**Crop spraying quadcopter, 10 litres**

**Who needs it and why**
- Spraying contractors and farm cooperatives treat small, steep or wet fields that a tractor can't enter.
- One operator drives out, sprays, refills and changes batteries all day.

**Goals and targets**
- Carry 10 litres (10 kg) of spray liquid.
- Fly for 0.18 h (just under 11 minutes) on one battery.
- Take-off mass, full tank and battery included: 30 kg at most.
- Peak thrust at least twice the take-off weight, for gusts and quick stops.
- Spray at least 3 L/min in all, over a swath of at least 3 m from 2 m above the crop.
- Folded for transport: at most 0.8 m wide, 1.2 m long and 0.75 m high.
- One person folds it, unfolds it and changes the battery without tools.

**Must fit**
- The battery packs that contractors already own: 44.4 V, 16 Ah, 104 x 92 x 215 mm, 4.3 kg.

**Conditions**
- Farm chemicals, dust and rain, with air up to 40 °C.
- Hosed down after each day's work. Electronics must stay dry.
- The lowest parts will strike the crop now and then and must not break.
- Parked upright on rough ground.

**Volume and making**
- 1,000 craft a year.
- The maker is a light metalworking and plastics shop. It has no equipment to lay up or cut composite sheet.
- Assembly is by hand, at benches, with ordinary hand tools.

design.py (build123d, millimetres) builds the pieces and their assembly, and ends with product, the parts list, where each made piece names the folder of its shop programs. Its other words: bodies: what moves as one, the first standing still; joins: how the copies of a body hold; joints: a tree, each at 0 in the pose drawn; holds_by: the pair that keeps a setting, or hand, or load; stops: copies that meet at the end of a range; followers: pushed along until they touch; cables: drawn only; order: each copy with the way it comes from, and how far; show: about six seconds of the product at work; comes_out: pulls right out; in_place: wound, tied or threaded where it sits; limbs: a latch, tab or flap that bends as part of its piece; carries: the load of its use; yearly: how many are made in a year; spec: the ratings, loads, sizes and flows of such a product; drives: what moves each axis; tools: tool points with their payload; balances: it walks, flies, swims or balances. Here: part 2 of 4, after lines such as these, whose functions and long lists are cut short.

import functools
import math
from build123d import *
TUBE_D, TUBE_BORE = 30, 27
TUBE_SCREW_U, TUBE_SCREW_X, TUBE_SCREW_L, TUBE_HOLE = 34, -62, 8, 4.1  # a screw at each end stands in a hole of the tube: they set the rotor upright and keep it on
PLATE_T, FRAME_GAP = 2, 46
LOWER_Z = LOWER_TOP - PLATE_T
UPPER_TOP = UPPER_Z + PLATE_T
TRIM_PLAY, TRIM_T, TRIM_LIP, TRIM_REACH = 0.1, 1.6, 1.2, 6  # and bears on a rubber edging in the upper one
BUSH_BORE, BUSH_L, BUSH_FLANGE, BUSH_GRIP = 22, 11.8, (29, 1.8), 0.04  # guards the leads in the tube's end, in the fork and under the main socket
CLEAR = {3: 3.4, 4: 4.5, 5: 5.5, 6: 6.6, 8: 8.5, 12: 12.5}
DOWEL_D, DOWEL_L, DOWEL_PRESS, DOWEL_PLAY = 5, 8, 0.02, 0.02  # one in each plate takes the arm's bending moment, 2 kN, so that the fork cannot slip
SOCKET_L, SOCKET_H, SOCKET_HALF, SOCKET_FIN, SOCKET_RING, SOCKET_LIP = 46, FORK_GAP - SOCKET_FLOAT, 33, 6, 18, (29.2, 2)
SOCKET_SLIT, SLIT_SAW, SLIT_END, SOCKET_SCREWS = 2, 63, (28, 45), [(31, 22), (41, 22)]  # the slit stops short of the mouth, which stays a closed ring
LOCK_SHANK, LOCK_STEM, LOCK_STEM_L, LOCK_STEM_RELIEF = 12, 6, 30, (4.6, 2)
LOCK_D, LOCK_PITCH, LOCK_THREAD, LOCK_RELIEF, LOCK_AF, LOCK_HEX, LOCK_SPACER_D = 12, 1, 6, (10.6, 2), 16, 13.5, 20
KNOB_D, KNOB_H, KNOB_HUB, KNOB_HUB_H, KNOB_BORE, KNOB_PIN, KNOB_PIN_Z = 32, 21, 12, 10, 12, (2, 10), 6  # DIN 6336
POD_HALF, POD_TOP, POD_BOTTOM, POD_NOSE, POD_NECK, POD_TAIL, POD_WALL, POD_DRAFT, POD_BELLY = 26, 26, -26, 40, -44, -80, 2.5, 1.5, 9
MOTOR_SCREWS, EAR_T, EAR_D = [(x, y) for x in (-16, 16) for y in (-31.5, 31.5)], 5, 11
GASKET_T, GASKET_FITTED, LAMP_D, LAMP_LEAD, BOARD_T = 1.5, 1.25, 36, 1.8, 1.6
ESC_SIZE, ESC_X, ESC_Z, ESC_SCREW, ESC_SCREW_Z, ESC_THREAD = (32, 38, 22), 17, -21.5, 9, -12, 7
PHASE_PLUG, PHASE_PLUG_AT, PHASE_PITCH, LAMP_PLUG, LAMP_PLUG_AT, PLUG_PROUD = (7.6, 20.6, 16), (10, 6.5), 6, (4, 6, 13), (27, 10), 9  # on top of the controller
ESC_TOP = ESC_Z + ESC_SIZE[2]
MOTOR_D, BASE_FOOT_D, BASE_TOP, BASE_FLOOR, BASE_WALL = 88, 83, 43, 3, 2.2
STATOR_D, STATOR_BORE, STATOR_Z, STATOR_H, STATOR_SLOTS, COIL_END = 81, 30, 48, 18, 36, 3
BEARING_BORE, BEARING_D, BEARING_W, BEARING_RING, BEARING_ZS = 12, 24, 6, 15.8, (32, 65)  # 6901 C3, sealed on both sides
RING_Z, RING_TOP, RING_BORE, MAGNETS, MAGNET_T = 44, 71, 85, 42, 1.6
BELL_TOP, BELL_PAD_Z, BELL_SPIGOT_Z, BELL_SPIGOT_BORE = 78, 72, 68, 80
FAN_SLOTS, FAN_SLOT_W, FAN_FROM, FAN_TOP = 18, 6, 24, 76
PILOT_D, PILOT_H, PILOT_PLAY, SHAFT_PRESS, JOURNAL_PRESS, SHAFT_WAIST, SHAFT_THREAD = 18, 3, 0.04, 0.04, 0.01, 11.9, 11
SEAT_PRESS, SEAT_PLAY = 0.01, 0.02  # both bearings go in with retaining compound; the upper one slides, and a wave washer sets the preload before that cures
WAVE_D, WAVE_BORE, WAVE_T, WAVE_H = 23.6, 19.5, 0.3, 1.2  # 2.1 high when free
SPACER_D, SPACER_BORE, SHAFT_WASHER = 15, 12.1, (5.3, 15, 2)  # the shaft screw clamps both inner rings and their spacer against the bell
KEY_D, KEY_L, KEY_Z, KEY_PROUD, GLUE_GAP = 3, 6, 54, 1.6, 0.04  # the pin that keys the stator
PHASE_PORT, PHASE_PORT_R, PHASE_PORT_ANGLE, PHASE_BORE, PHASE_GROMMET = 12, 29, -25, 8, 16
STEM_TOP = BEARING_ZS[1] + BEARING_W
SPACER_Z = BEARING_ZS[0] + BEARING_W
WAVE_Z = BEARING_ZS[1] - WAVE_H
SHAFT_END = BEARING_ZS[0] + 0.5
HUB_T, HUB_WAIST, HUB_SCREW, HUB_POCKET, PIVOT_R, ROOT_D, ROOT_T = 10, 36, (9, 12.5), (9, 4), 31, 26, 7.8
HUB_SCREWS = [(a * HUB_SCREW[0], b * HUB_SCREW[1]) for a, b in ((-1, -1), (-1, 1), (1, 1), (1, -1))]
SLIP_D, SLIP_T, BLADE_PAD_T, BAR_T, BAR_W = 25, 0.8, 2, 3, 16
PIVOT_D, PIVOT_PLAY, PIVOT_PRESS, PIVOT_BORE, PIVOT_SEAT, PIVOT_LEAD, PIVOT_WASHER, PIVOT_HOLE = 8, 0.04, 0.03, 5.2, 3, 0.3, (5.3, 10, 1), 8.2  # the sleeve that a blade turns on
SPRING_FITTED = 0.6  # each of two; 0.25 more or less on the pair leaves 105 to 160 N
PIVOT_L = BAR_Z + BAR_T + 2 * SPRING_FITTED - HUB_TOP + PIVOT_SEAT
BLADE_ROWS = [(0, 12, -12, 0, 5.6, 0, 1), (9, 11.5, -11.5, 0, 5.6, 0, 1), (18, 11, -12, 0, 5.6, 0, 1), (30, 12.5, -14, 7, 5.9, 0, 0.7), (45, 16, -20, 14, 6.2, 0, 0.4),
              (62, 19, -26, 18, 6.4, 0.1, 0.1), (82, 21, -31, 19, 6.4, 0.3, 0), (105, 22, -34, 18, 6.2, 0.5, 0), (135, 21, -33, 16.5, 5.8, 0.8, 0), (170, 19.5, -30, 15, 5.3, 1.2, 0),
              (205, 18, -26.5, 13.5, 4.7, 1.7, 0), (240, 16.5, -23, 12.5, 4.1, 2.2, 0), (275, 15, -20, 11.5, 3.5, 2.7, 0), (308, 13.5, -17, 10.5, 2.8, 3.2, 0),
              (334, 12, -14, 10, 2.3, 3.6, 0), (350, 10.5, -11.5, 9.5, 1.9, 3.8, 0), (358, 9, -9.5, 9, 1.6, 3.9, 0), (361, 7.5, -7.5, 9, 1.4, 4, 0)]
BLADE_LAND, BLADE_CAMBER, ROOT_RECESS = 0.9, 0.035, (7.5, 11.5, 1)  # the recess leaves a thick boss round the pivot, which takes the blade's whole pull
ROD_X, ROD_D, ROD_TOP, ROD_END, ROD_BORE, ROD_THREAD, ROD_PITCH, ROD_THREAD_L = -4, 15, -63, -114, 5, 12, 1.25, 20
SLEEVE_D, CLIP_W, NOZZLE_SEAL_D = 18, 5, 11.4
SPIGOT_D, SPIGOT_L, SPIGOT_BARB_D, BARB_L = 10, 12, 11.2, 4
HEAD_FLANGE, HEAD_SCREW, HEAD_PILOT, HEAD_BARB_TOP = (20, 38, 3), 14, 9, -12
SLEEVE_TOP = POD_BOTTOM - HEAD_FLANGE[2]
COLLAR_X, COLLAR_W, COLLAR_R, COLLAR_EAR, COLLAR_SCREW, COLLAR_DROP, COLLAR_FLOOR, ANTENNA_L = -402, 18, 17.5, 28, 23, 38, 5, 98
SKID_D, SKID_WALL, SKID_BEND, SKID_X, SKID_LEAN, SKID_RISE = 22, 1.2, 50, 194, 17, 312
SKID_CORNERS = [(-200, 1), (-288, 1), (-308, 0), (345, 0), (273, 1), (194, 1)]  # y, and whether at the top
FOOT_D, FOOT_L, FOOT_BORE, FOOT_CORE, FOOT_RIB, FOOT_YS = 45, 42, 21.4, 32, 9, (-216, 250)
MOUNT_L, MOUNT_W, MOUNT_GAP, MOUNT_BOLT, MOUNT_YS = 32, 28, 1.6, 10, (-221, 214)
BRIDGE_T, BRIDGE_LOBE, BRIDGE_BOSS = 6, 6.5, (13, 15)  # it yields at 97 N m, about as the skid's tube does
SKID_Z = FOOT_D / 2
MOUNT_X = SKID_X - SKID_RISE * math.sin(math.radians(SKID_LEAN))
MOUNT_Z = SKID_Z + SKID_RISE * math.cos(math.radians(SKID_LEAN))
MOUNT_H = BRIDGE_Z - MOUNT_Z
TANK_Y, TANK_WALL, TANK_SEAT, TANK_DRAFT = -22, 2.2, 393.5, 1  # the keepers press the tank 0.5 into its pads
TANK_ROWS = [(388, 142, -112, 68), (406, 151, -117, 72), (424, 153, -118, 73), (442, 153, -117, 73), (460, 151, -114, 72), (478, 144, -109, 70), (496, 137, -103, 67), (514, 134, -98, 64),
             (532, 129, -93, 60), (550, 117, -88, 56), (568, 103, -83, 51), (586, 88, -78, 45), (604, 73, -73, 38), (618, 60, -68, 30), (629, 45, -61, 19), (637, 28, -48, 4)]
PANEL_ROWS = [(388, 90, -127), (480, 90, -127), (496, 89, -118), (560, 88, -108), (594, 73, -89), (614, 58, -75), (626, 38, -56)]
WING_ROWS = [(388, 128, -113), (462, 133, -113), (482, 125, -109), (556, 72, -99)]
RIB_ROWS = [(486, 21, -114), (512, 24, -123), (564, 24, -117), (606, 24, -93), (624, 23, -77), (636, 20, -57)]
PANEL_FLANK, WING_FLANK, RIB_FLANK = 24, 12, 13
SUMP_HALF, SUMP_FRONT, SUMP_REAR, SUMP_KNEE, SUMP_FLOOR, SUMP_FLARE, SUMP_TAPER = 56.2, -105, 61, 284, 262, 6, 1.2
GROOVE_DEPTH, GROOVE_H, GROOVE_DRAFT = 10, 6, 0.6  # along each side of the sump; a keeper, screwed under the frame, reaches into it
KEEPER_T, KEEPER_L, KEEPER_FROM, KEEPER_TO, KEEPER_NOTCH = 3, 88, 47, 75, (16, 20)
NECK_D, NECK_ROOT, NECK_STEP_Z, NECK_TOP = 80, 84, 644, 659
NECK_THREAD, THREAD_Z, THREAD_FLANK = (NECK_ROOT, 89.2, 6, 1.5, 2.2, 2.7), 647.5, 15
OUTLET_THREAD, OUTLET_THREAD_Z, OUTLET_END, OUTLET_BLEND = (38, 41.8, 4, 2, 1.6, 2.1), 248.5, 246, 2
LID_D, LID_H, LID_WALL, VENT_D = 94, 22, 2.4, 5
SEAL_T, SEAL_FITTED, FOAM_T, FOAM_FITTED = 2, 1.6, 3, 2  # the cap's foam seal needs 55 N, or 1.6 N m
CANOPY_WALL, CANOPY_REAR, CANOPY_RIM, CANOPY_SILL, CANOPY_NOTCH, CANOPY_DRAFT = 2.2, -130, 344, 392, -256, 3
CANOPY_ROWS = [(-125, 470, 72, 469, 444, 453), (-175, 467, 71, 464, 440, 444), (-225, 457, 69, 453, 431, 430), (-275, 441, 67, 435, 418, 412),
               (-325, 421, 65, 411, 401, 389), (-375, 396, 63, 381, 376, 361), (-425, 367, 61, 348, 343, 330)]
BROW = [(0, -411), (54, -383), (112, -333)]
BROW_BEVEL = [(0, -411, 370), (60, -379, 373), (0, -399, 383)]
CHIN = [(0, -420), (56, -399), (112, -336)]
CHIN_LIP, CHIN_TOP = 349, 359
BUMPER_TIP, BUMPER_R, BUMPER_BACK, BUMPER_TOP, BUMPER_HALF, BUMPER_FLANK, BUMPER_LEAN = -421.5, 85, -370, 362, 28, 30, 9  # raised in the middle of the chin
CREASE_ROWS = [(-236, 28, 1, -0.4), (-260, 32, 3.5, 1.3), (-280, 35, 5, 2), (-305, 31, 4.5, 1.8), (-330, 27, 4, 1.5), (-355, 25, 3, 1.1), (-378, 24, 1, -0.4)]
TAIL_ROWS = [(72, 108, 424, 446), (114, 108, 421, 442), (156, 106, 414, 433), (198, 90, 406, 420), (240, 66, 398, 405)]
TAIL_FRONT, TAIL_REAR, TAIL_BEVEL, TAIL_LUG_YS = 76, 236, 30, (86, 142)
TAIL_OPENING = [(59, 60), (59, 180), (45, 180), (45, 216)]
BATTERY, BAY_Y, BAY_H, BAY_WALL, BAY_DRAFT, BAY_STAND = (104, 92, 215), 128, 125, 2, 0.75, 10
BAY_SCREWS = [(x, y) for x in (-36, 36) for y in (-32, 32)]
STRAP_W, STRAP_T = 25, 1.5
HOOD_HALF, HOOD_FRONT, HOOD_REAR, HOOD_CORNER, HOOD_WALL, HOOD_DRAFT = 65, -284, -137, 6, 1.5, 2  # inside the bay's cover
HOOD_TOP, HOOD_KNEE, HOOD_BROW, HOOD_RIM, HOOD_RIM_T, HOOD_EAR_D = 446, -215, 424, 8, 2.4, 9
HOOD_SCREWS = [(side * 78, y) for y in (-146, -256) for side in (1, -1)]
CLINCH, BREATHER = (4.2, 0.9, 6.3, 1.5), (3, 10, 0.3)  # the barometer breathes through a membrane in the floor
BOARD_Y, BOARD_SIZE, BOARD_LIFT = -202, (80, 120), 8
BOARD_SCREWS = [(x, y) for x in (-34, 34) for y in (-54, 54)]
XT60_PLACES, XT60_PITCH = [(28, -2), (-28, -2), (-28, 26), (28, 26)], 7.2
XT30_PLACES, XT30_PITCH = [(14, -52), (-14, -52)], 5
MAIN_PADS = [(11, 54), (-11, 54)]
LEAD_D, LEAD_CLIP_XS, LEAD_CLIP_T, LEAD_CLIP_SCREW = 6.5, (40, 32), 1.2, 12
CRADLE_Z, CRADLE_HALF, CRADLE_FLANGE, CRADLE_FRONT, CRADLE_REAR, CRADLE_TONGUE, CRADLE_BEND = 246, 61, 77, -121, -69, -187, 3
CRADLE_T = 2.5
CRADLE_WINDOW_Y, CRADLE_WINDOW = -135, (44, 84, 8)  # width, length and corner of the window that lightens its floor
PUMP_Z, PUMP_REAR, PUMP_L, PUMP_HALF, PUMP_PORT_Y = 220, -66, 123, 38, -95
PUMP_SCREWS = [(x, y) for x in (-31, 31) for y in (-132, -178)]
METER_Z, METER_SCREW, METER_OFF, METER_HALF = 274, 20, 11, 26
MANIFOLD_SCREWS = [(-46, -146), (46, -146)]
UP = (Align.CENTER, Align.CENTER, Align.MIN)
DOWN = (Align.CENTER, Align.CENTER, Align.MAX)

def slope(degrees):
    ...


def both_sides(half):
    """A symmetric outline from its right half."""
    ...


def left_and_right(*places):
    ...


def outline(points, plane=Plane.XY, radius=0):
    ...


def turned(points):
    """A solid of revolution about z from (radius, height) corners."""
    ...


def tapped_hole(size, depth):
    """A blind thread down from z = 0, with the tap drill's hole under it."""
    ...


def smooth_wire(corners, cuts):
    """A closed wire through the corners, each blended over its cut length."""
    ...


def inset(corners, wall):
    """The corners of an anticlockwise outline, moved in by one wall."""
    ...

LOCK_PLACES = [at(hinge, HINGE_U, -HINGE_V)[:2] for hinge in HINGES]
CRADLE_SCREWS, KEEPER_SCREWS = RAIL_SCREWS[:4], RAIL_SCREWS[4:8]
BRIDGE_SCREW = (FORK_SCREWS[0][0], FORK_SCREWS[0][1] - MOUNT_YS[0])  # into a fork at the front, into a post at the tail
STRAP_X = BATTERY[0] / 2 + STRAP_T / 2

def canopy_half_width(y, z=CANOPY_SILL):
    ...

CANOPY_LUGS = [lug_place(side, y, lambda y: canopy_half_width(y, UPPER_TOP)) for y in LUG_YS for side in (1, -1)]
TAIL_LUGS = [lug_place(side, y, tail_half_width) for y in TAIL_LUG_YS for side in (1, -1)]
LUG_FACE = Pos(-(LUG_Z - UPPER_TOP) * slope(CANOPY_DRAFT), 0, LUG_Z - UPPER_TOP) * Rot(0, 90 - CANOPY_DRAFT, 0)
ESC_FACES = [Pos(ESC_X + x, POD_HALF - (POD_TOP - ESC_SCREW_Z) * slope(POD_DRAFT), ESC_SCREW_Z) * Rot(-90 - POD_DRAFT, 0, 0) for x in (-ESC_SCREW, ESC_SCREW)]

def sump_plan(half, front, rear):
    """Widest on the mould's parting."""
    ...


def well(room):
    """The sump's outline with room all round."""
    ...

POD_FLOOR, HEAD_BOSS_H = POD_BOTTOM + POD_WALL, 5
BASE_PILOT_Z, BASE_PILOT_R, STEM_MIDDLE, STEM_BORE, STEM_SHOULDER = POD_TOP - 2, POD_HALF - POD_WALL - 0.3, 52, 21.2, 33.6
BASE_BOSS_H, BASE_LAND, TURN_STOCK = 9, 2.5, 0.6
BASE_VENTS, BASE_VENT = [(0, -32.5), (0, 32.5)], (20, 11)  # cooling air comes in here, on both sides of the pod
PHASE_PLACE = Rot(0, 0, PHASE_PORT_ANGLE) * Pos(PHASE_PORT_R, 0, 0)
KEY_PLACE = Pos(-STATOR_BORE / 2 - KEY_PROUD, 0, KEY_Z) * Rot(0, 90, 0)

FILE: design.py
def motor_base_casting():
    rim, foot, floor, seat = MOTOR_D / 2 - 0.5, BASE_FOOT_D / 2, POD_TOP + BASE_FLOOR, BEARING_D / 2 - TURN_STOCK
    low, high, bore, stem = SPACER_Z - TURN_STOCK, WAVE_Z + TURN_STOCK, STEM_BORE / 2, STATOR_BORE / 2 + TURN_STOCK
    with BuildPart() as base:
        add(turned([(seat, BASE_PILOT_Z), (BASE_PILOT_R - 0.2, BASE_PILOT_Z), (BASE_PILOT_R, POD_TOP), (foot, POD_TOP), (rim, BASE_TOP - BASE_LAND), (rim, BASE_TOP), (rim - BASE_WALL, BASE_TOP),
                    (foot - BASE_WALL + 0.4, floor + 1), (foot - BASE_WALL - 0.8, floor), (STEM_SHOULDER / 2 + 1.5, floor), (STEM_SHOULDER / 2 + 0.5, floor + 1),
                    (STEM_SHOULDER / 2, STATOR_Z + TURN_STOCK), (stem + 0.2, STATOR_Z + TURN_STOCK), (stem - 0.2, STEM_TOP + TURN_STOCK), (seat, STEM_TOP + TURN_STOCK),
                    (seat - 0.25, high), (bore, high), (bore - 0.4, STEM_MIDDLE), (bore, low), (seat - 0.4, low)]))
        flat = PHASE_PORT_R - PHASE_GROMMET / 2 - 0.3  # a flat on the pilot clears the grommet
        extrude(outline([(flat, POD_TOP), (flat - 0.2, BASE_PILOT_Z), (foot, BASE_PILOT_Z), (foot, POD_TOP)], Plane.XZ.rotated((0, 0, PHASE_PORT_ANGLE))), amount=foot, both=True, mode=Mode.SUBTRACT)
        with BuildSketch(Plane.XY.offset(POD_TOP)):
            with Locations(*BASE_VENTS):
                SlotOverall(*BASE_VENT)
        extrude(amount=BASE_FLOOR, mode=Mode.SUBTRACT)
        with Locations(*[(x, y, floor) for x, y in MOTOR_SCREWS]):
            Cone(4.6, 4.2, BASE_BOSS_H, align=UP)
        with BuildSketch(Plane.XY.offset(floor)):  # ribs from the stem to the screw bosses, and webs from these to the wall
            with Locations(*[Rot(0, 0, math.degrees(math.atan2(y, x))) for x, y in MOTOR_SCREWS]):
                add(outline([(15, -1.4), (35, -1.4), (35, -3.8), (41.3, -3.8), (41.3, 3.8), (35, 3.8), (35, 1.4), (15, 1.4)]))
        extrude(amount=BASE_BOSS_H - 1, taper=3)
    return base.part


def make_motor_base():
    tight, sliding, stem = (BEARING_D - SEAT_PRESS) / 2, (BEARING_D + SEAT_PLAY) / 2, STATOR_BORE / 2
    with BuildPart() as base:
        add(motor_base_casting())
        add(turned([(0, BASE_PILOT_Z), (tight + 0.5, BASE_PILOT_Z), (tight, BASE_PILOT_Z + 0.5), (tight, SPACER_Z), (0, SPACER_Z)]), mode=Mode.SUBTRACT)
        add(turned([(0, WAVE_Z), (sliding, WAVE_Z), (sliding, STEM_TOP - 0.5), (sliding + 0.5, STEM_TOP), (stem - 0.5, STEM_TOP), (stem, STEM_TOP - 0.5), (stem, STATOR_Z),
                    (stem + 5, STATOR_Z), (stem + 5, STEM_TOP + 2), (0, STEM_TOP + 2)]), mode=Mode.SUBTRACT)
        with Locations(*MOTOR_SCREWS):
            Hole(4 / 2)
        with Locations(KEY_PLACE):
            Cylinder((KEY_D - DOWEL_PRESS) / 2, KEY_L + 2, align=UP, mode=Mode.SUBTRACT)
        with Locations(PHASE_PLACE):
            Hole(PHASE_PORT / 2)
    return base.part


BELL_BOSS = BEARING_RING - 0.4
BELL_SECTION = [(BEARING_BORE / 2, STEM_TOP), (BELL_BOSS / 2, STEM_TOP), (BELL_BOSS / 2, BELL_PAD_Z), (BELL_SPIGOT_BORE / 2, BELL_PAD_Z), (BELL_SPIGOT_BORE / 2, BELL_SPIGOT_Z),
                (RING_BORE / 2 - 0.4, BELL_SPIGOT_Z), (RING_BORE / 2, BELL_SPIGOT_Z + 0.4), (RING_BORE / 2, RING_TOP), (MOTOR_D / 2, RING_TOP), (MOTOR_D / 2, BELL_TOP - 1), (MOTOR_D / 2 - 1, BELL_TOP),
                (BEARING_BORE / 2 + 0.5, BELL_TOP), (BEARING_BORE / 2, BELL_TOP - 0.5)]


def make_bell():
    with BuildPart() as bell:
        add(turned(BELL_SECTION))
        with BuildSketch(Plane.XY.offset(BELL_SPIGOT_Z)):  # the fan's passages, which open above the magnet ring
            with PolarLocations(MOTOR_D / 2, FAN_SLOTS):
                SlotCenterToCenter(MOTOR_D - 2 * FAN_FROM, FAN_SLOT_W)
        extrude(amount=FAN_TOP - BELL_SPIGOT_Z, mode=Mode.SUBTRACT)
        with Locations(*HUB_SCREWS):
            Hole(4 / 2)
    return bell.part


def make_shaft():
    run, waist, press, pilot, end, top = (BEARING_BORE + JOURNAL_PRESS) / 2, SHAFT_WAIST / 2, (BEARING_BORE + SHAFT_PRESS) / 2, (PILOT_D - PILOT_PLAY) / 2, SHAFT_END, BELL_TOP + PILOT_H
    with BuildPart() as shaft:
        add(turned([(0, end), (run - 0.5, end), (run, end + 0.5), (run, SPACER_Z), (waist, SPACER_Z + 0.5), (waist, BEARING_ZS[1] - 0.5), (run, BEARING_ZS[1]), (run, STEM_TOP),
                    (press, STEM_TOP + 0.3), (press, BELL_TOP), (pilot, BELL_TOP), (pilot, top - 0.5), (pilot - 0.5, top), (0, top)]))
        with Locations(Pos(0, 0, end) * Rot(180, 0, 0)):
            add(tapped_hole(5, SHAFT_THREAD), mode=Mode.SUBTRACT)
    return shaft.part


SPACER_L = BEARING_ZS[1] - SPACER_Z


def make_bearing_spacer():
    return make_washer(SPACER_BORE, SPACER_D, SPACER_L)


# ================================================================ propeller
def hub_outline():
    with BuildSketch() as sketch:
        SlotCenterToCenter(2 * PIVOT_R, ROOT_D)
        RectangleRounded(HUB_WAIST, HUB_WAIST, 4.5)
    return sketch.sketch


def make_hub():
    wide, deep = HUB_POCKET
    with BuildPart() as hub:
        extrude(hub_outline(), amount=HUB_T)
        Hole(PILOT_D / 2)
        with BuildSketch(Plane.XY.offset(HUB_T)):  # the screw heads lie under the blades' swing
            with Locations(*[(x, 1.5 * y) for x, y in HUB_SCREWS]):
                SlotCenterToCenter(HUB_SCREW[1], wide, rotation=90)
        extrude(amount=-deep, mode=Mode.SUBTRACT)
        with Locations(*HUB_SCREWS):
            Hole(CLEAR[4] / 2)
        with Locations((-PIVOT_R, 0, HUB_T), (PIVOT_R, 0, HUB_T)):
            CounterBoreHole(5 / 2, PIVOT_D / 2, PIVOT_SEAT)
            Cone(PIVOT_D / 2, PIVOT_D / 2 + PIVOT_LEAD, PIVOT_LEAD, align=DOWN, mode=Mode.SUBTRACT)
    return hub.part


def top_bar_outline(hole):
    with BuildSketch() as sketch:
        SlotCenterToCenter(2 * PIVOT_R, BAR_W)
        with Locations((-PIVOT_R, 0), (PIVOT_R, 0)):
            Circle(hole / 2, mode=Mode.SUBTRACT)
    return sketch.sketch


def make_top_bar():
    """Reamed to the sleeves, so that it takes its share of the blades' pull."""
    with BuildPart() as bar:
        extrude(top_bar_outline(PIVOT_D), amount=BAR_T)
        with Locations((-PIVOT_R, 0), (PIVOT_R, 0)):
            Cone(PIVOT_D / 2 + PIVOT_LEAD, PIVOT_D / 2, PIVOT_LEAD, align=UP, mode=Mode.SUBTRACT)
    return bar.part


def make_pivot_sleeve():
    """Pressed into the hub first, so that each part of the pivot drops onto it; the screw clamps the sleeve, and only the springs press the blade."""
    bore, foot, r = PIVOT_BORE / 2, (PIVOT_D + PIVOT_PRESS) / 2, (PIVOT_D - PIVOT_PLAY) / 2
    return turned([(bore, 0), (foot - PIVOT_LEAD, 0), (foot, PIVOT_LEAD), (foot, PIVOT_SEAT), (r, PIVOT_SEAT + 0.5), (r, PIVOT_L - PIVOT_LEAD), (r - PIVOT_LEAD, PIVOT_L), (bore, PIVOT_L)])


def make_washer(bore, d, t):
    with BuildPart() as washer:
        Cylinder(d / 2, t, align=UP)
        Hole(bore / 2)
    return washer.part


def make_blade_pad():
    return make_washer(PIVOT_HOLE, ROOT_D, BLADE_PAD_T)


def make_slip_washer():
    return make_washer(PIVOT_HOLE, SLIP_D, SLIP_T)


def blade_line(row, side):
    """A spline from leading to trailing edge: side 1 is the back of the blade, -1 its face, 0 its mean line."""
    x, lead, trail, angle, thickness, rise, full = row
    points = []
    for s in (0, 0.03, 0.1, 0.2, 0.35, 0.5, 0.65, 0.8, 0.9, 0.97, 1):
        y = lead + (trail - lead) * s
        shape = (1 - full) * 2.88 * s ** 0.6 * (1 - s) + full * (4 * s * (1 - s)) ** 0.55
        camber = (1 - full) * BLADE_CAMBER * (lead - trail) * 4 * s * (1 - s)
        points.append(Vector(x, y, ROOT_T / 2 + rise + y * slope(angle) + camber + side * (BLADE_LAND + (thickness - BLADE_LAND) * shape) / 2))
    return Edge.make_spline(points, parameters=[0, 0.06, 0.14, 0.23, 0.36, 0.5, 0.64, 0.77, 0.86, 0.94, 1])


@functools.cache
def make_blade_ccw():
    sections, (inner, outer, deep) = [], ROOT_RECESS
    for row in BLADE_ROWS:
        back, face = blade_line(row, 1), blade_line(row, -1)
        sections.append(Wire([back, Edge.make_line(back @ 1, face @ 1), face, Edge.make_line(face @ 0, back @ 0)]))
    with BuildPart() as blade:
        add(Solid.make_loft(sections))
        add(turned([(0, 0), (ROOT_D / 2 - 0.15, 0), (ROOT_D / 2, ROOT_T / 2), (ROOT_D / 2 - 0.15, ROOT_T), (0, ROOT_T)]))
        with Locations(Pos(0, 0, 0), Pos(0, 0, ROOT_T) * Rot(180, 0, 0)):
            add(turned([(inner, 0), (outer, 0), (outer - 0.4, deep), (inner + 0.4, deep)]), mode=Mode.SUBTRACT)
        Cylinder(PIVOT_HOLE / 2, 3 * ROOT_T, mode=Mode.SUBTRACT)
    return blade.part


def make_blade_cw():
    with BuildPart() as blade:
        add(mirror(make_blade_ccw(), Plane.XZ, mode=Mode.PRIVATE))
    return blade.part


# ================================================================ nozzle rod
HEAD_TIP, HEAD_BARB, HEAD_NECK, HEAD_DRAFT = SLEEVE_TOP - SPIGOT_L, 5.2, 4.5, 0.6
HEAD_BORE = [(3, HEAD_TIP), (2.6, POD_BOTTOM - 1.5), (1.4, POD_FLOOR - 1), (1.25, HEAD_BARB_TOP)]


def spigot(shoulder, way):
    """The outline of a barbed spigot from its shoulder to its tip."""
    barb = shoulder + way * (SPIGOT_L - BARB_L)
    return [(SPIGOT_D / 2, shoulder), (SPIGOT_D / 2, barb), (SPIGOT_BARB_D / 2, barb), (SPIGOT_D / 2 - 0.5, shoulder + way * SPIGOT_L)]


def make_rod_head():
    barb, (wide, long, thick) = HEAD_BARB_TOP - BARB_L, HEAD_FLANGE
    draft = wide / 2 * slope(HEAD_DRAFT)
    with BuildPart() as head:
        with BuildSketch(Plane.XY.offset(POD_BOTTOM)):
            SlotOverall(long, wide, rotation=90)
        extrude(amount=-thick)
        extrude(outline([(0, SLEEVE_TOP), (wide, SLEEVE_TOP + 2 * draft), (wide, POD_BOTTOM - 2 * draft), (0, POD_BOTTOM), (-wide, POD_BOTTOM - 2 * draft), (-wide, SLEEVE_TOP + 2 * draft)], Plane.XZ),
                amount=long, both=True, mode=Mode.INTERSECT)
        add(turned([*HEAD_BORE, (2.1, HEAD_BARB_TOP), (HEAD_BARB / 2, barb), (HEAD_NECK / 2, barb), (HEAD_NECK / 2, POD_FLOOR), (HEAD_PILOT / 2, POD_FLOOR), (HEAD_PILOT / 2, POD_BOTTOM - thick / 2),
                    (SPIGOT_D / 2, POD_BOTTOM - thick / 2), *spigot(SLEEVE_TOP, -1)[1:]]))
        add(turned([(0, HEAD_BORE[0][1]), *HEAD_BORE, (0, HEAD_BARB_TOP)]), mode=Mode.SUBTRACT)
        with Locations((0, -HEAD_SCREW), (0, HEAD_SCREW)):
            Hole(CLEAR[3] / 2)
    return head.part


SLEEVE_BORE, SLEEVE_L = SPIGOT_D - 0.4, SLEEVE_TOP - ROD_TOP


def make_rod_sleeve():
    """Silicone: it yields when the nozzle strikes the crop."""
    return make_washer(SLEEVE_BORE, SLEEVE_D, SLEEVE_L)


ROD_RELIEF, ROD_RELIEF_D = 2.5, 10


def make_rod():
    tip, thread = ROD_END - ROD_THREAD_L, ROD_THREAD / 2
    with BuildPart() as rod:
        add(turned([(ROD_BORE / 2, ROD_TOP + SPIGOT_L), *spigot(ROD_TOP, 1)[::-1], (ROD_D / 2, ROD_TOP), (ROD_D / 2, ROD_END),
                    (ROD_RELIEF_D / 2, ROD_END), (ROD_RELIEF_D / 2, ROD_END - ROD_RELIEF), (thread, ROD_END - ROD_RELIEF), (thread, tip + 1), (thread - 1, tip), (ROD_BORE / 2, tip)]))
    return rod.part


def make_nozzle_seal():
    return make_washer(ROD_BORE, NOZZLE_SEAL_D, SEAL_T)


COLLAR_EAR_T, COLLAR_WINDOW = 3.5, 5


def collar_moulding():
    with BuildSketch(Plane.YZ) as section:
        Circle(COLLAR_R)
        Rectangle(COLLAR_EAR, 2 * COLLAR_EAR_T + SOCKET_SLIT, align=(Align.MAX, Align.CENTER))
        add(outline(both_sides([(COLLAR_WINDOW + 2.5, -COLLAR_DROP), (COLLAR_WINDOW + 6, -10)])))
    with BuildSketch(Plane.YZ) as bore:
        Circle(TUBE_D / 2)
        Rectangle(COLLAR_EAR + 1, SOCKET_SLIT, align=(Align.MAX, Align.CENTER))
    window = outline(both_sides([(COLLAR_WINDOW + 0.5, COLLAR_FLOOR - COLLAR_DROP), (COLLAR_WINDOW + 2.5, -COLLAR_R - 0.3)]), Plane.YZ)
    with BuildPart() as collar:
        extrude(section.sketch, amount=COLLAR_W / 2, taper=1, both=True)
        for opening in (bore.sketch, window):
            extrude(opening, amount=COLLAR_W / 2, taper=-1, both=True, mode=Mode.SUBTRACT)
    return collar.part


def make_antenna_collar():
    with BuildPart() as collar:
        add(collar_moulding())
        with Locations((0, -COLLAR_SCREW)):
            Hole(CLEAR[3] / 2)
        with Locations((0, 0, -COLLAR_DROP)):
            Cylinder(CLEAR[6] / 2, 2 * COLLAR_FLOOR + 2, mode=Mode.SUBTRACT)
    return collar.part


# ================================================================ skids
SKID_PATH = [(y, top * SKID_RISE) for y, top in SKID_CORNERS]
SKID_HOLES = [y + step for y in MOUNT_YS for step in (-MOUNT_BOLT, MOUNT_BOLT)]


@functools.cache
def make_skid_right():
    lean = math.radians(SKID_LEAN)
    with BuildPart() as skid:
        with BuildLine(Plane((0, 0, 0), x_dir=(0, 1, 0), z_dir=(math.cos(lean), 0, math.sin(lean)))) as path:
            FilletPolyline(*SKID_PATH, radius=SKID_BEND)
        with BuildSketch(Plane(path.line @ 0, z_dir=path.line % 0)):
            Circle(SKID_D / 2)
            Circle(SKID_D / 2 - SKID_WALL, mode=Mode.SUBTRACT)
        sweep()
        with Locations(*[(MOUNT_X - SKID_X, y, MOUNT_Z - SKID_Z) for y in SKID_HOLES]):
            Cylinder(CLEAR[4] / 2, 2 * SKID_D, mode=Mode.SUBTRACT)
    return skid.part


def make_skid_left():
    with BuildPart() as skid:
        add(mirror(make_skid_right(), Plane.YZ, mode=Mode.PRIVATE))
    return skid.part


def mount_section():
    with BuildSketch() as section:
        with Locations((0, MOUNT_GAP / 2)):
            Rectangle(MOUNT_W, MOUNT_H - MOUNT_GAP / 2, align=(Align.CENTER, Align.MIN))
        Circle(SKID_D / 2, mode=Mode.SUBTRACT)
    return section.sketch


def make_skid_clamp():
    """One of the two halves that the cross bolts draw onto a skid."""
    with BuildPart() as clamp:
        extrude(Plane.XZ * mount_section(), amount=MOUNT_L / 2, both=True)
        with Locations((0, -MOUNT_BOLT), (0, MOUNT_BOLT)):
            Hole(CLEAR[4] / 2)
    return clamp.part


def make_skid_bridge():
    """Under the lower plate from skid to skid: it keeps the legs from splaying. One shape serves front and rear; it is wider where a lock passes."""
    locks, (boss, spread) = [(x, y - MOUNT_YS[0]) for x, y in LOCK_PLACES[:2]], BRIDGE_BOSS
    with BuildPart() as bridge:
        with BuildSketch():
            RectangleRounded(2 * MOUNT_X + MOUNT_W, MOUNT_L, 3)
            with Locations(*left_and_right(BRIDGE_SCREW)):
                Circle(BRIDGE_LOBE)
            with Locations(*[(x, y - spread / 2) for x, y in locks]):
                SlotCenterToCenter(spread, 2 * boss, rotation=90)
            with Locations(*left_and_right(BRIDGE_SCREW, (MOUNT_X, -MOUNT_BOLT), (MOUNT_X, MOUNT_BOLT))):
                Circle(CLEAR[4] / 2, mode=Mode.SUBTRACT)
            with Locations(*locks):
                Circle(CLEAR[LOCK_D] / 2, mode=Mode.SUBTRACT)
        extrude(amount=BRIDGE_T)
    return bridge.part


def make_skid_foot():
    step = (FOOT_L - FOOT_RIB) / 2
    with BuildPart() as foot:
        with BuildSketch(Plane.XZ) as section:
            with Locations((0, -step), (0, 0), (0, step)):
                Rectangle(FOOT_D / 2, FOOT_RIB, align=(Align.MIN, Align.CENTER))
            fillet(section.vertices().group_by(Axis.X)[-1], 3)
            Rectangle(FOOT_CORE / 2, FOOT_L, align=(Align.MIN, Align.CENTER))
        revolve(axis=Axis.Z)
        Hole(FOOT_BORE / 2)
    return foot.part


# ================================================================ tank
def walled(rows, wall, signs):
    """Rows moved in by one wall, measured square to the slope of each side."""
    out = []
    for k, row in enumerate(rows):
        a, b = rows[max(k - 1, 0)], rows[min(k + 1, len(rows) - 1)]
        out.append((row[0], *(row[i] + sign * wall * math.hypot(1, (b[i] - a[i]) / (b[0] - a[0])) for i, sign in enumerate(signs, 1))))
    return out


def tank_section(z, half, front, rear):
    depth = rear - front
    right = [(half * 0.55, front), (half * 0.95, TANK_Y + 0.7 * (front - TANK_Y)), (half, TANK_Y), (half * 0.95, TANK_Y + 0.55 * (rear - TANK_Y)), (half * 0.55, rear)]
    cuts = [0.12 * half, min(0.1 * depth, 0.14 * half), 0.1 * depth, 0.1 * depth, 0.15 * half]
    return smooth_wire([(x, y, z) for x, y in both_sides(right)], cuts + cuts[::-1])


def tank_panel(rows, flank, wall):
    """A raised panel with bevelled, rounded flanks; its rows move in by one wall."""
    profile = inset([(front, z) for z, _, front in rows[::-1]], wall)[::-1]
    bevel, sections = flank - 0.6 * wall, []
    for k, (z, half, front) in enumerate(walled(rows, wall, (-1, 1))):
        if 0 < k < len(rows) - 1:
            narrowing = (rows[k + 1][1] - rows[k - 1][1]) / (rows[k + 1][0] - rows[k - 1][0])
            half, (front, z) = half + narrowing * (profile[k][1] - z), profile[k]
        cuts = [4 - wall / 3, 4 - wall / 3, 0]
        sections.append(smooth_wire([(x, y, z) for x, y in both_sides([(half - bevel, front), (half, front + bevel), (half, TANK_Y - 2)])], cuts + cuts[::-1]))
    return Solid.make_loft(sections, ruled=True)


def sump_section(z, half, front, rear, blend):
    return smooth_wire([(x, y, z) for x, y in sump_plan(half, front, rear)], [blend, 0, blend, blend, 0, blend])


def sump_groove(wall):
    """The right one; its floor lies under the keeper, and it widens from the mould's parting."""
    back, low, reach = SUMP_HALF - GROOVE_DEPTH, LOWER_Z - KEEPER_T, (SUMP_REAR - SUMP_FRONT) / 2 + 5
    corners = [(back, low), (SUMP_HALF - 2, low), (SUMP_HALF + 4, low - 6), (SUMP_HALF + 4, low + GROOVE_H + GROOVE_DEPTH + 4), (back, low + GROOVE_H)]
    return Solid.make_loft([smooth_wire([(x, TANK_Y + y, z) for x, z in inset(corners, -wall - abs(y) * slope(GROOVE_DRAFT))], [1.5 + wall, 1.5, 0, 0, 1.5 + wall / 2]) for y in (-reach, 0, reach)], ruled=True)


def thread_rib(thread, z, mate=0):
    """The helical rib of a neck, from height z up. With mate it is the rib of the cap (-1, under it) or of the nut (1, over it), flank on flank."""
    root, bore, pitch, turns, high, foot = thread
    lean, r, out = slope(THREAD_FLANK), (bore if mate else root) / 2, -1 if mate else 1
    z += mate * (foot - (bore - root) / 2 * lean + 0.02)
    base, crest = foot / 2 + 0.5 * lean, foot / 2 - high * lean
    with BuildPart() as rib:
        with BuildLine() as path:
            Helix(pitch, turns * pitch, r, center=(0, 0, z))
        sweep(outline([(r - 0.5 * out, z - base), (r + high * out, z - crest), (r + high * out, z + crest), (r - 0.5 * out, z + base)], Plane.XZ), path.line, is_frenet=True)
    return rib.part

@functools.cache
def tank_body(wall, top=NECK_TOP, bottom=OUTLET_END):
    w, neck, root, spigot = wall, NECK_D / 2 - wall, NECK_ROOT / 2 - wall, OUTLET_THREAD[0] / 2 - wall
    rise, flare_z = 150 * slope(TANK_DRAFT), UPPER_TOP + TRIM_LIP + 0.3 + 0.4 * wall
    sump = lambda z, grown=0: sump_section(z, SUMP_HALF - w + grown, SUMP_FRONT + w - grown, SUMP_REAR - w + grown, 20 - w + grown)
    with BuildPart() as tank:
        add(Solid.make_loft([tank_section(*row) for row in walled(TANK_ROWS, w, (-1, 1, -1))]))
        add(tank_panel(WING_ROWS, WING_FLANK, w))
        add(tank_panel(PANEL_ROWS, PANEL_FLANK, w))
        add(tank_panel(RIB_ROWS, RIB_FLANK, w))
        seat = [(TANK_Y - 150, TANK_SEAT + w + rise), (TANK_Y, TANK_SEAT + w), (TANK_Y + 150, TANK_SEAT + w + rise), (TANK_Y + 150, SUMP_KNEE), (TANK_Y - 150, SUMP_KNEE)]
        extrude(outline(seat, Plane.YZ), amount=200, both=True, mode=Mode.SUBTRACT)
        floor = sump_section(SUMP_FLOOR + w, 24 - w / 3, TANK_Y - 24, TANK_Y + 24, 10)
        add(Solid.make_loft([floor, sump(SUMP_KNEE + 0.7 * w), sump(flare_z), sump(flare_z + SUMP_FLARE + 0.5, SUMP_FLARE + 0.5), sump(TANK_SEAT + 20)], ruled=True))
        add([sump_groove(w), sump_groove(w).mirror(Plane.YZ)], mode=Mode.SUBTRACT)
        with Locations((0, TANK_Y)):
            add(turned([(0, 600), (neck, 600), (neck, NECK_STEP_Z - 3 + w / 3), (root, NECK_STEP_Z + w / 3), (root, top), (0, top)]))
            add(turned([(0, bottom), (spigot, bottom), (spigot, SUMP_FLOOR - OUTLET_BLEND + 0.4 * w), (spigot + OUTLET_BLEND + 0.6 * w, SUMP_FLOOR + w), (0, SUMP_KNEE)]))
            if not wall:
                add([thread_rib(NECK_THREAD, THREAD_Z), thread_rib(OUTLET_THREAD, OUTLET_THREAD_Z)])
    return tank.part


def make_tank():
    """Neck and outlet are blown longer and trimmed square, so that each seal lies on a cut rim, clear of the pinch-off weld."""
    with BuildPart() as tank:
        add(tank_body(0))
        add(tank_body(TANK_WALL, NECK_TOP + 1, OUTLET_END - 1), mode=Mode.SUBTRACT)
    return tank.part


SEAL_BORE, SEAL_D = NECK_ROOT - 10, NECK_THREAD[1] + 0.3


def make_filler_seal():
    return make_washer(SEAL_BORE, SEAL_D, FOAM_T)


# ================================================================ canopy
@functools.cache
def canopy_skin(wall):
    sections = []
    for k, (y, ridge, hood, edge, trough, shoulder) in enumerate(CANOPY_ROWS):
        a, b = CANOPY_ROWS[max(k - 1, 0)], CANOPY_ROWS[min(k + 1, len(CANOPY_ROWS) - 1)]
        drop = wall * (math.hypot(1, (b[3] - a[3]) / (b[0] - a[0])) - 1)
        half = [(canopy_half_width(y, 290), 290), (canopy_half_width(y, shoulder - drop), shoulder - drop), (hood + 10, trough - drop), (hood, edge - drop)]
        corners = inset([*half, (0, ridge - drop), *[(-x, z) for x, z in half[::-1]]], wall)
        cuts = [0, 6 - wall * 0.8, 4 + wall * 0.1, 4 - wall * 0.4]
        sections.append(smooth_wire([(x, y, z) for x, z in corners], [*cuts, 0, *cuts[::-1]]))
    return Solid.make_loft(sections)


def canopy_bumper(wall, bottom):
    radius = lambda z: BUMPER_R - wall - (z - CANOPY_RIM) * slope(BUMPER_LEAN)
    front = [(BUMPER_HALF + (BUMPER_TOP - z) / slope(BUMPER_FLANK) - wall / math.sin(math.radians(BUMPER_FLANK)), z) for z in (bottom, BUMPER_TOP - wall)]
    with BuildPart() as bumper:
        with Locations((0, BUMPER_TIP + BUMPER_R, bottom)):
            Cone(radius(bottom), radius(BUMPER_TOP), BUMPER_TOP - bottom, align=UP)
        extrude(outline(both_sides(front), Plane.XZ.offset(-BUMPER_BACK)), amount=BUMPER_R, dir=(0, -1, 0), mode=Mode.INTERSECT)
    return bumper.part


def canopy_nose(wall, bottom, rear):
    """The plan of the canopy, raised with draft: a chin below, the face set back above it."""
    wires = []
    for plan, z, true_at in ((CHIN, bottom, CANOPY_RIM), (CHIN, CHIN_LIP - 0.7 * wall, CANOPY_RIM), (BROW, CHIN_TOP - 0.6 * wall, CHIN_TOP), (BROW, 490, CHIN_TOP)):
        tip, middle, end = [Vector(x, y + wall * steep + (z - true_at) * slope(CANOPY_DRAFT), z) for (x, y), steep in zip(plan, (1.06, 1.2, 1.45))]
        right = [end, Vector(160, -270, z), Vector(160, rear, z)]
        corners = [*right, *[Vector(-p.X, p.Y, z) for p in right[::-1]]]
        wires.append(Wire([Edge.make_three_point_arc(tip, middle, end), *[Edge.make_line(p, q) for p, q in zip(corners, corners[1:])],
                           Edge.make_three_point_arc(corners[-1], Vector(-middle.X, middle.Y, z), tip)]))
    tip, edge, ridge = map(Vector, BROW_BEVEL)
    up = (edge - tip).cross(ridge - tip).normalized()
    with BuildPart() as nose:
        add(Solid.make_loft(wires, ruled=True))
        for side in (1, -1):
            split(bisect_by=Plane(tip, z_dir=(side * up.X, up.Y, up.Z)).offset(-wall), keep=Keep.BOTTOM)
        add(canopy_bumper(wall, bottom))
    return nose.part


def canopy_notch(inside=0.0):
    """The opening on each side in which the front arms swing."""
    points = [(CANOPY_NOTCH - 4 - inside, 330), (CANOPY_NOTCH + 2 - inside, CANOPY_SILL - 8), (CANOPY_NOTCH + 10 - inside, CANOPY_SILL + inside), (-60, CANOPY_SILL + inside), (-60, 330)]
    with BuildPart() as notch:
        extrude(outline(points, Plane.YZ), amount=200, both=True)
    return notch.part


@functools.cache
def canopy_moulding():
    skin = canopy_skin(0)
    height = lambda x, y: max(point.Z for point, _ in skin.find_intersection_points(Axis((x, y, 600), (0, 0, -1))))
    crease = Solid.make_loft([Wire.make_polygon([(x + dx, y, height(x + dx, y) + dz) for dx, dz in ((-half - 1, -0.9), (0, high), (half + 1, -0.9))]) for y, x, half, high in CREASE_ROWS], ruled=True)
    with BuildPart() as canopy:
        add(skin & canopy_nose(0, CANOPY_RIM, CANOPY_REAR))
        add([crease, crease.mirror(Plane.YZ)])
        add(canopy_skin(CANOPY_WALL) & canopy_nose(CANOPY_WALL, CANOPY_RIM - 5, CANOPY_REAR + 3), mode=Mode.SUBTRACT)
        add(canopy_notch(), mode=Mode.SUBTRACT)
    return canopy.part


def screwed_cover(moulding, lugs):
    with BuildPart() as cover:
        add(moulding)
        with Locations(*[lug * LUG_FACE for lug in lugs]):
            Cylinder(CLEAR[3] / 2, 6 * CANOPY_WALL, mode=Mode.SUBTRACT)
    return cover.part


def make_canopy():
    return screwed_cover(canopy_moulding(), CANOPY_LUGS)


# ================================================================ tail cover
def tail_skin(wall, bottom, front):
    sections, lean, low = [], slope(CANOPY_DRAFT), UPPER_TOP - 20
    for k, (y, half, shoulder, top) in enumerate(TAIL_ROWS):
        half -= 0.15 * wall * (k > 2)
        right = [(half + (UPPER_TOP - low) * lean, low), (half - (shoulder - UPPER_TOP) * lean, shoulder), (half - TAIL_BEVEL, top)]
        cuts = [0, 5 - 0.5 * wall, 9 - 0.3 * wall]
        sections.append(smooth_wire([(x, y, z) for x, z in inset(both_sides(right), wall)], cuts + cuts[::-1]))
    with BuildPart() as skin:
        add(Solid.make_loft(sections, ruled=True))
        side = [(front, bottom), (TAIL_REAR - wall - (bottom - UPPER_TOP) * lean, bottom), (TAIL_REAR - wall - 100 * lean, UPPER_TOP + 100), (front, UPPER_TOP + 100)]
        extrude(outline(side, Plane.YZ), amount=200, both=True, mode=Mode.INTERSECT)
    return skin.part


def tail_moulding():
    with BuildPart() as cover:
        add(tail_skin(0, UPPER_TOP, TAIL_FRONT))
        add(tail_skin(CANOPY_WALL, UPPER_TOP - 5, TAIL_FRONT - 2), mode=Mode.SUBTRACT)
        extrude(outline(both_sides(TAIL_OPENING), Plane.XY.offset(UPPER_TOP), 5), amount=100, mode=Mode.SUBTRACT)
    return cover.part


def make_tail_cover():
    return screwed_cover(tail_moulding(), TAIL_LUGS)


# ================================================================ battery bay, electronics bay, board and cradle
def bay_block(wall):
    with BuildPart() as block:
        with BuildSketch(Plane.XY.offset(wall)):
            RectangleRounded(BATTERY[0] + 2 * (STRAP_T + 0.6 + BAY_WALL - wall), BATTERY[1] + 2 * (0.5 + BAY_WALL - wall), 6 - wall)
        extrude(amount=BAY_H - wall, taper=-BAY_DRAFT)
    return block.part


def make_battery_bay():
    with BuildPart() as bay:
        add(bay_block(0))
        add(bay_block(BAY_WALL), mode=Mode.SUBTRACT)
        with Locations(*[(x, y, BAY_WALL) for x, y in BAY_SCREWS]):
            Cone(3.9, 3.7, BAY_STAND - BAY_WALL, align=UP)
        with BuildSketch(Plane.XY.offset(BAY_WALL)):  # ribs that the battery stands on
            with Locations(*[(0, y) for y in sorted({y for _, y in BAY_SCREWS})]):
                Rectangle(BATTERY[0] - 6, 1.7)
        extrude(amount=BAY_STAND - BAY_WALL, taper=1)
        with Locations(*BAY_SCREWS):
            Hole(3 / 2)
        with Locations(*left_and_right((STRAP_X - 0.3, 0))):
            Box(STRAP_T + 1.2, STRAP_W + 2, 3 * BAY_WALL, mode=Mode.SUBTRACT)
    return bay.part


def hood_plan(out):
    with BuildSketch() as plan:
        with Locations((0, (HOOD_FRONT + HOOD_REAR) / 2)):
            RectangleRounded(2 * (HOOD_HALF + out), HOOD_REAR - HOOD_FRONT + 2 * out, HOOD_CORNER + out)
    return plan.sketch


HOOD_Z = UPPER_TOP + FOAM_FITTED


def hood_block(out):
    """The room in the electronics bay, grown by out; its roof falls with the canopy."""
    roof = inset([(HOOD_REAR + 20, HOOD_Z - 20), (HOOD_REAR + 20, HOOD_TOP), (HOOD_KNEE, HOOD_TOP), (2 * HOOD_FRONT - HOOD_KNEE, 2 * HOOD_BROW - HOOD_TOP), (2 * HOOD_FRONT - HOOD_KNEE, HOOD_Z - 20)], -out)
    with BuildPart() as block:
        extrude(Pos(0, 0, HOOD_Z) * hood_plan(out), amount=HOOD_TOP - HOOD_Z + 5, taper=HOOD_DRAFT)
        extrude(outline(roof, Plane.YZ), amount=2 * HOOD_HALF, both=True, mode=Mode.INTERSECT)
        fillet(block.edges().filter_by(lambda edge: edge.bounding_box().min.Z > HOOD_Z + 1), 2 + out)
    return block.part


def make_bay_cover():
    """Its four ears seat on the plate when the rim has squeezed the gasket by a third."""
    with BuildPart() as cover:
        add(hood_block(HOOD_WALL))
        with BuildSketch(Plane.XY.offset(HOOD_Z)):
            add(hood_plan(HOOD_RIM))
            with Locations(*[(0, y) for _, y in HOOD_SCREWS[::2]]):
                SlotCenterToCenter(2 * HOOD_SCREWS[0][0], HOOD_EAR_D)
        extrude(amount=HOOD_RIM_T)
        with Locations(*[(x, y, UPPER_TOP) for x, y in HOOD_SCREWS]):
            Cone(HOOD_EAR_D / 2 - 0.2, HOOD_EAR_D / 2, FOAM_FITTED, align=UP)
        add(hood_block(0), mode=Mode.SUBTRACT)
        with Locations(*[(x, y, HOOD_Z) for x, y in HOOD_SCREWS]):
            Hole(CLEAR[3] / 2)
    return cover.part


def make_bay_gasket():
    with BuildPart() as gasket:
        extrude(hood_plan(HOOD_RIM), amount=FOAM_T)
        extrude(hood_plan(0), amount=FOAM_T, mode=Mode.SUBTRACT)
    return gasket.part


def make_power_board():
    with BuildPart() as board:
        with BuildSketch():
            RectangleRounded(*BOARD_SIZE, 5)
            with Locations(*BOARD_SCREWS):
                Circle(3.2 / 2, mode=Mode.SUBTRACT)
            with Locations(*MAIN_PADS, *[(x, y + pole * XT60_PITCH / 2) for x, y in XT60_PLACES for pole in (1, -1)]):  # plated, for the heavy leads and pins
                Circle(4.5 / 2, mode=Mode.SUBTRACT)
            with Locations(*[(x + pole * XT30_PITCH / 2, y) for x, y in XT30_PLACES for pole in (1, -1)]):
                Circle(1.8 / 2, mode=Mode.SUBTRACT)
        extrude(amount=BOARD_T)
    return board.part


CRADLE_TONGUE_HALF = CRADLE_HALF - CRADLE_T - CRADLE_BEND - 3


def make_cradle():
    middle, t = CRADLE_HALF - CRADLE_T / 2, CRADLE_T / 2
    with BuildPart() as cradle:
        with BuildSketch(Plane.XZ.offset(-CRADLE_FRONT)):
            with BuildLine():
                FilletPolyline((-CRADLE_FLANGE, LOWER_Z - t), (-middle, LOWER_Z - t), (-middle, CRADLE_Z + t), (middle, CRADLE_Z + t), (middle, LOWER_Z - t), (CRADLE_FLANGE, LOWER_Z - t), radius=CRADLE_BEND + t)
            trace(line_width=CRADLE_T)
        extrude(amount=CRADLE_FRONT - CRADLE_REAR)
        with BuildSketch(Plane.XY.offset(CRADLE_Z)) as tongue:
            with Locations((0, CRADLE_FRONT)):
                Rectangle(2 * CRADLE_TONGUE_HALF, CRADLE_FRONT - CRADLE_TONGUE, align=(Align.CENTER, Align.MAX))
            fillet(tongue.vertices().group_by(Axis.Y)[0], 8)
        extrude(amount=CRADLE_T)
        with BuildSketch(Plane.XY.offset(CRADLE_Z)):
            with Locations((0, CRADLE_WINDOW_Y)):
                RectangleRounded(*CRADLE_WINDOW)
        extrude(amount=CRADLE_T, mode=Mode.SUBTRACT)
        with Locations(*[(x, y, CRADLE_Z) for x, y in PUMP_SCREWS + MANIFOLD_SCREWS], *[(x, y, LOWER_Z) for x, y in CRADLE_SCREWS]):
            Cylinder(CLEAR[4] / 2, 3 * CRADLE_T, mode=Mode.SUBTRACT)
        with Locations(*[(-middle, PUMP_PORT_Y + y, METER_Z) for y in (-METER_SCREW, METER_SCREW)]):
            Cylinder(CLEAR[3] / 2, 3 * CRADLE_T, rotation=(0, 90, 0), mode=Mode.SUBTRACT)
    return cradle.part


# ================================================================ bought parts
CAP_HEADS = {3: (5.5, 3, 2.5), 4: (7, 4, 3), 5: (8.5, 5, 4)}  # ISO 4762: head, height, key
BUTTON_HEADS = {3: (5.7, 1.65, 2), 4: (7.6, 2.2, 2.5), 5: (9.5, 2.75, 3)}  # ISO 7380
PAN_HEADS = {2.9: (5.5, 2.4), 3.5: (6.6, 2.9)}
NUTS = {3: (5.5, 2.4, 4), 4: (7, 3.2, 5), 6: (10, 3, 3)}  # flats, hexagon, overall


def keyed_screw(profile, d, length, top, key):
    with BuildPart() as screw:
        add(turned([(0, -length), (0.38 * d, -length), (d / 2, 0.12 * d - length), (d / 2, 0), *profile, (0, top)]))
        with BuildSketch(Plane.XY.offset(top)):
            RegularPolygon(key / 2, 6, major_radius=False)
        extrude(amount=-0.55 * top, mode=Mode.SUBTRACT)
    return screw.part


def make_cap_screw(d, length):
    head, high, key = CAP_HEADS[d]
    return keyed_screw([(head / 2, 0), (head / 2, 0.9 * high), (0.45 * head, high)], d, length, high, key)


def make_button_screw(d, length):
    head, high, key = BUTTON_HEADS[d]
    return keyed_screw([(head / 2, 0), (head / 2, 0.15 * high), (0.45 * head, 0.4 * high), (0.34 * head, 0.76 * high), (0.21 * head, high)], d, length, high, key)


def make_tapping_screw(d, length):
    head, high = PAN_HEADS[d]
    with BuildPart() as screw:
        add(turned([(0, -length), (0.1 * d, -length), (d / 2, 0.8 * d - length), (d / 2, 0), (head / 2, 0), (head / 2, 0.58 * high), (0.33 * head, high), (0, high)]))
        with Locations(Pos(0, 0, high), Pos(0, 0, high) * Rot(0, 0, 90)):
            Box(0.5 * head, 0.2 * d, high, mode=Mode.SUBTRACT)
    return screw.part


def make_nut(d):
    flats, hexagon, high = NUTS[d]
    with BuildPart() as nut:
        with BuildSketch():
            RegularPolygon(flats / 2, 6, major_radius=False)
        extrude(amount=hexagon)
        Cylinder(0.47 * flats, high, align=UP)
        Hole(d / 2)
    return nut.part


def make_standoff():
    flats = NUTS[3][0]
    with BuildPart() as standoff:
        Cylinder(0.59 * flats, BOARD_LIFT, align=UP)
        chamfer(standoff.edges().filter_by(GeomType.CIRCLE), 0.08 * flats)
        with BuildSketch():
            RegularPolygon(flats / 2, 6, major_radius=False, rotation=30)
        extrude(amount=BOARD_LIFT, mode=Mode.INTERSECT)
        Hole(3 / 2)
    return standoff.part


def make_disc_spring():
    """DIN 2093 C 16, pressed from 0.9 to its fitted height."""
    outer, inner, t = 16 / 2, 8.2 / 2, 0.4
    return turned([(outer, 0), (outer, t), (inner, SPRING_FITTED), (inner, SPRING_FITTED - t)])


def make_dowel(d, length):
    with BuildPart() as pin:
        Cylinder(d / 2, length, align=UP)
        chamfer(pin.edges().filter_by(GeomType.CIRCLE), 0.1 * d)
    return pin.part


def make_lock_knob():
    with BuildPart() as knob:
        with BuildSketch(Plane.XY.offset(KNOB_HUB_H)) as star:
            Circle(KNOB_D / 2)
            with PolarLocations(0.56 * KNOB_D, 7):
                Circle(0.15 * KNOB_D, mode=Mode.SUBTRACT)
            fillet(star.vertices(), 0.06 * KNOB_D)
        extrude(amount=KNOB_H - KNOB_HUB_H)
        with Locations((0, 0, KNOB_H - 0.9 * KNOB_D)):
            Sphere(0.9 * KNOB_D, mode=Mode.INTERSECT)
        Cylinder(KNOB_HUB / 2, KNOB_HUB_H, align=UP)
        Cylinder(LOCK_STEM / 2, KNOB_BORE + 1, align=UP, mode=Mode.SUBTRACT)
        with Locations((0, 0, KNOB_PIN_Z)):  # drilled together with the lock pin
            Cylinder(KNOB_PIN[0] / 2, 2 * KNOB_HUB, rotation=(0, 90, 0), mode=Mode.SUBTRACT)
    return knob.part


def make_o_ring(bore, cord):
    with BuildPart() as ring:
        Torus((bore + cord) / 2, cord / 2)
    return ring.part


def make_clinch_nut():
    shank, sunk, d, high = CLINCH
    return turned([(3 / 2, -sunk), (shank / 2, -sunk), (shank / 2, 0), (d / 2, 0), (d / 2, high), (3 / 2, high)])


def make_wave_washer():
    def wave(r):
        return Edge.make_spline([(r * math.cos(a), r * math.sin(a), (WAVE_H - WAVE_T) / 2 * (1 + math.cos(3 * a))) for a in map(math.radians, range(0, 360, 10))], periodic=True)

    with BuildPart() as washer:
        extrude(Face.make_surface_from_curves(wave(WAVE_BORE / 2), wave(WAVE_D / 2)), amount=WAVE_T, dir=(0, 0, 1))
    return washer.part


def make_lead_bush():
    """Its flange lies under z = 0."""
    bore, r, (flange, thick) = BUSH_BORE / 2, (TUBE_BORE + BUSH_GRIP) / 2, BUSH_FLANGE
    with BuildPart() as bush:
        add(turned([(bore, -thick), (flange / 2, -thick), (flange / 2, 0), (r, 0), (r, BUSH_L - 0.4), (r - 0.4, BUSH_L), (bore, BUSH_L)]))
        fillet(bush.edges().filter_by(GeomType.CIRCLE).filter_by(lambda edge: abs(edge.radius - bore) < 0.01), 2)
    return bush.part


def make_edge_trim():
    with BuildPart() as trim:
        with Locations((0, 0, -TRIM_LIP), (0, 0, PLATE_T)):
            add(extrude(well(TRIM_REACH), amount=TRIM_LIP, mode=Mode.PRIVATE))
        extrude(well(TRIM_T), amount=PLATE_T)
        extrude(well(TRIM_PLAY), amount=2 * PLATE_T, both=True, mode=Mode.SUBTRACT)
    return trim.part


def tube_length(reach):
    return reach + POD_NECK - SOCKET_LIP[1]


def make_arm_tube(reach):
    """The hole at the pod goes through both walls, so that one tube serves left and right."""
    with BuildPart() as tube:
        add(make_washer(TUBE_BORE, TUBE_D, tube_length(reach)))
        with Locations(Pos(0, 0, TUBE_SCREW_U - SOCKET_LIP[1]) * Rot(90, 0, 0)):
            Cylinder(TUBE_HOLE / 2, TUBE_D, align=UP, mode=Mode.SUBTRACT)
        with Locations((0, 0, reach + TUBE_SCREW_X - SOCKET_LIP[1])):
            Cylinder(TUBE_HOLE / 2, 2 * TUBE_D, rotation=(0, 90, 0), mode=Mode.SUBTRACT)
    return tube.part


def make_stator():
    coil_from, coil_to = 28, STATOR_D / 2 - 2
    with BuildPart() as stator:
        with BuildSketch(Plane.XY.offset(STATOR_Z)):
            Circle(coil_from + 0.5)
            Circle((STATOR_BORE + GLUE_GAP) / 2, mode=Mode.SUBTRACT)
            Rectangle(STATOR_BORE / 2 + KEY_PROUD + 0.3, KEY_D + 0.1, align=(Align.MAX, Align.CENTER), mode=Mode.SUBTRACT)
            with PolarLocations(22, 6, start_angle=30):
                Circle(4, mode=Mode.SUBTRACT)
        extrude(amount=STATOR_H)
        with BuildSketch(Plane.XY.offset(STATOR_Z)):  # the tips of the teeth
            Circle(STATOR_D / 2)
            Circle(coil_to - 0.3, mode=Mode.SUBTRACT)
            with PolarLocations(STATOR_D / 2, STATOR_SLOTS, start_angle=180 / STATOR_SLOTS):
                Rectangle(6, 1.6, mode=Mode.SUBTRACT)
        extrude(amount=STATOR_H)
        with PolarLocations((coil_from + coil_to) / 2, STATOR_SLOTS):
            with Locations((0, 0, STATOR_Z + STATOR_H / 2)):
                Box(coil_to - coil_from, 4.2, STATOR_H + 2 * COIL_END)
    return stator.part


def make_magnet_ring():
    with BuildPart() as ring:
        with Locations((0, 0, RING_Z)):
            add(make_washer(RING_BORE + GLUE_GAP, MOTOR_D, RING_TOP - RING_Z))
        with PolarLocations(RING_BORE / 2 - MAGNET_T, MAGNETS):
            with Locations((0, 0, STATOR_Z - 1)):
                Box(MAGNET_T + 0.3, 5, STATOR_H + 2, align=(Align.MIN, Align.CENTER, Align.MIN))
    return ring.part


def rounded_case(size, corner=3, edge=1):
    with BuildPart() as case:
        with BuildSketch():
            RectangleRounded(size[0], size[1], corner)
        extrude(amount=size[2])
        chamfer(case.edges().group_by(Axis.Z)[-1], edge)
    return case.part


def make_motor_controller():
    """Built in the pod's frame: its cooling face is screwed to one wall of the pod, on heat paste."""
    wall = lambda z: POD_HALF - POD_WALL - (POD_TOP - z) * slope(POD_DRAFT) - 0.01
    low, high = ESC_SCREW_Z - 4, ESC_TOP - 2
    with BuildPart() as controller:
        with Locations((ESC_X, 0, ESC_Z)):
            add(rounded_case(ESC_SIZE))
        extrude(outline([(0, low), (wall(low), low), (wall(high), high), (0, high)], Plane.YZ.offset(ESC_X)), amount=ESC_SIZE[0] / 2 - 3, both=True)
        for (across, along, high), place in ((PHASE_PLUG, PHASE_PLUG_AT), (LAMP_PLUG, LAMP_PLUG_AT)):
            extrude(Pos(*place, ESC_TOP) * keyed_outline(across - PLUG_GRIP, along - PLUG_GRIP), amount=high - PLUG_PROUD, dir=(0, 0, -1), mode=Mode.SUBTRACT)
        with Locations(*ESC_FACES):
            Cylinder(3 / 2, POD_WALL + ESC_THREAD, align=DOWN, mode=Mode.SUBTRACT)
    return controller.part


def make_hose_clip(closed):
    with BuildPart() as clip:
        Cylinder(closed / 2 + 0.5, CLIP_W)
        with Locations((-closed / 2 - 1.4, 0)):
            Box(2.8, 3.5, CLIP_W)
        Hole(closed / 2)
    return clip.part


def make_lead_clip():
    """A P-clip round both battery leads, drawn closed; they run along x, and the legs lie on z = 0."""
    r = LEAD_D + LEAD_CLIP_T
    with BuildPart() as clip:
        with BuildSketch(Plane.YZ):
            Rectangle(LEAD_CLIP_SCREW + 5, 2 * LEAD_CLIP_T, align=(Align.MIN, Align.MIN))
            with Locations((0, r)):
                Circle(r)
                Circle(LEAD_D, mode=Mode.SUBTRACT)
        extrude(amount=5, both=True)
        with Locations((0, LEAD_CLIP_SCREW)):
            Hole(CLEAR[3] / 2)
    return clip.part


LID_DISH = 1.5
LID_DEPTH = LID_H - LID_WALL - LID_DISH
LID_Z = NECK_TOP + FOAM_FITTED - LID_DEPTH


def make_filler_cap():
    r, bore = LID_D / 2, NECK_THREAD[1] / 2
    with BuildPart() as cap:
        add(turned([(bore, 0), (r, 0), (r - 0.4, LID_H - 2), (r - 2, LID_H), (r - 5, LID_H), (r - 6.5, LID_H - LID_DISH), (0, LID_H - LID_DISH), (0, LID_DEPTH), (bore, LID_DEPTH)]))
        add(thread_rib(NECK_THREAD, THREAD_Z - LID_Z, -1))
        Hole(VENT_D / 2)
    return cap.part


def make_vent_valve():
    """A duckbill that lets air into the tank and no liquid out; its flange lies on z = 0."""
    r = VENT_D / 2
    return turned([(1.5, 1), (r + 1.5, 1), (r + 2, 0), (r, 0), (r, -LID_WALL), (r + 0.6, -LID_WALL), (r - 0.3, -LID_WALL - 2), (0.8, -11), (0, -11), (0, -9), (1.5, -LID_WALL)])
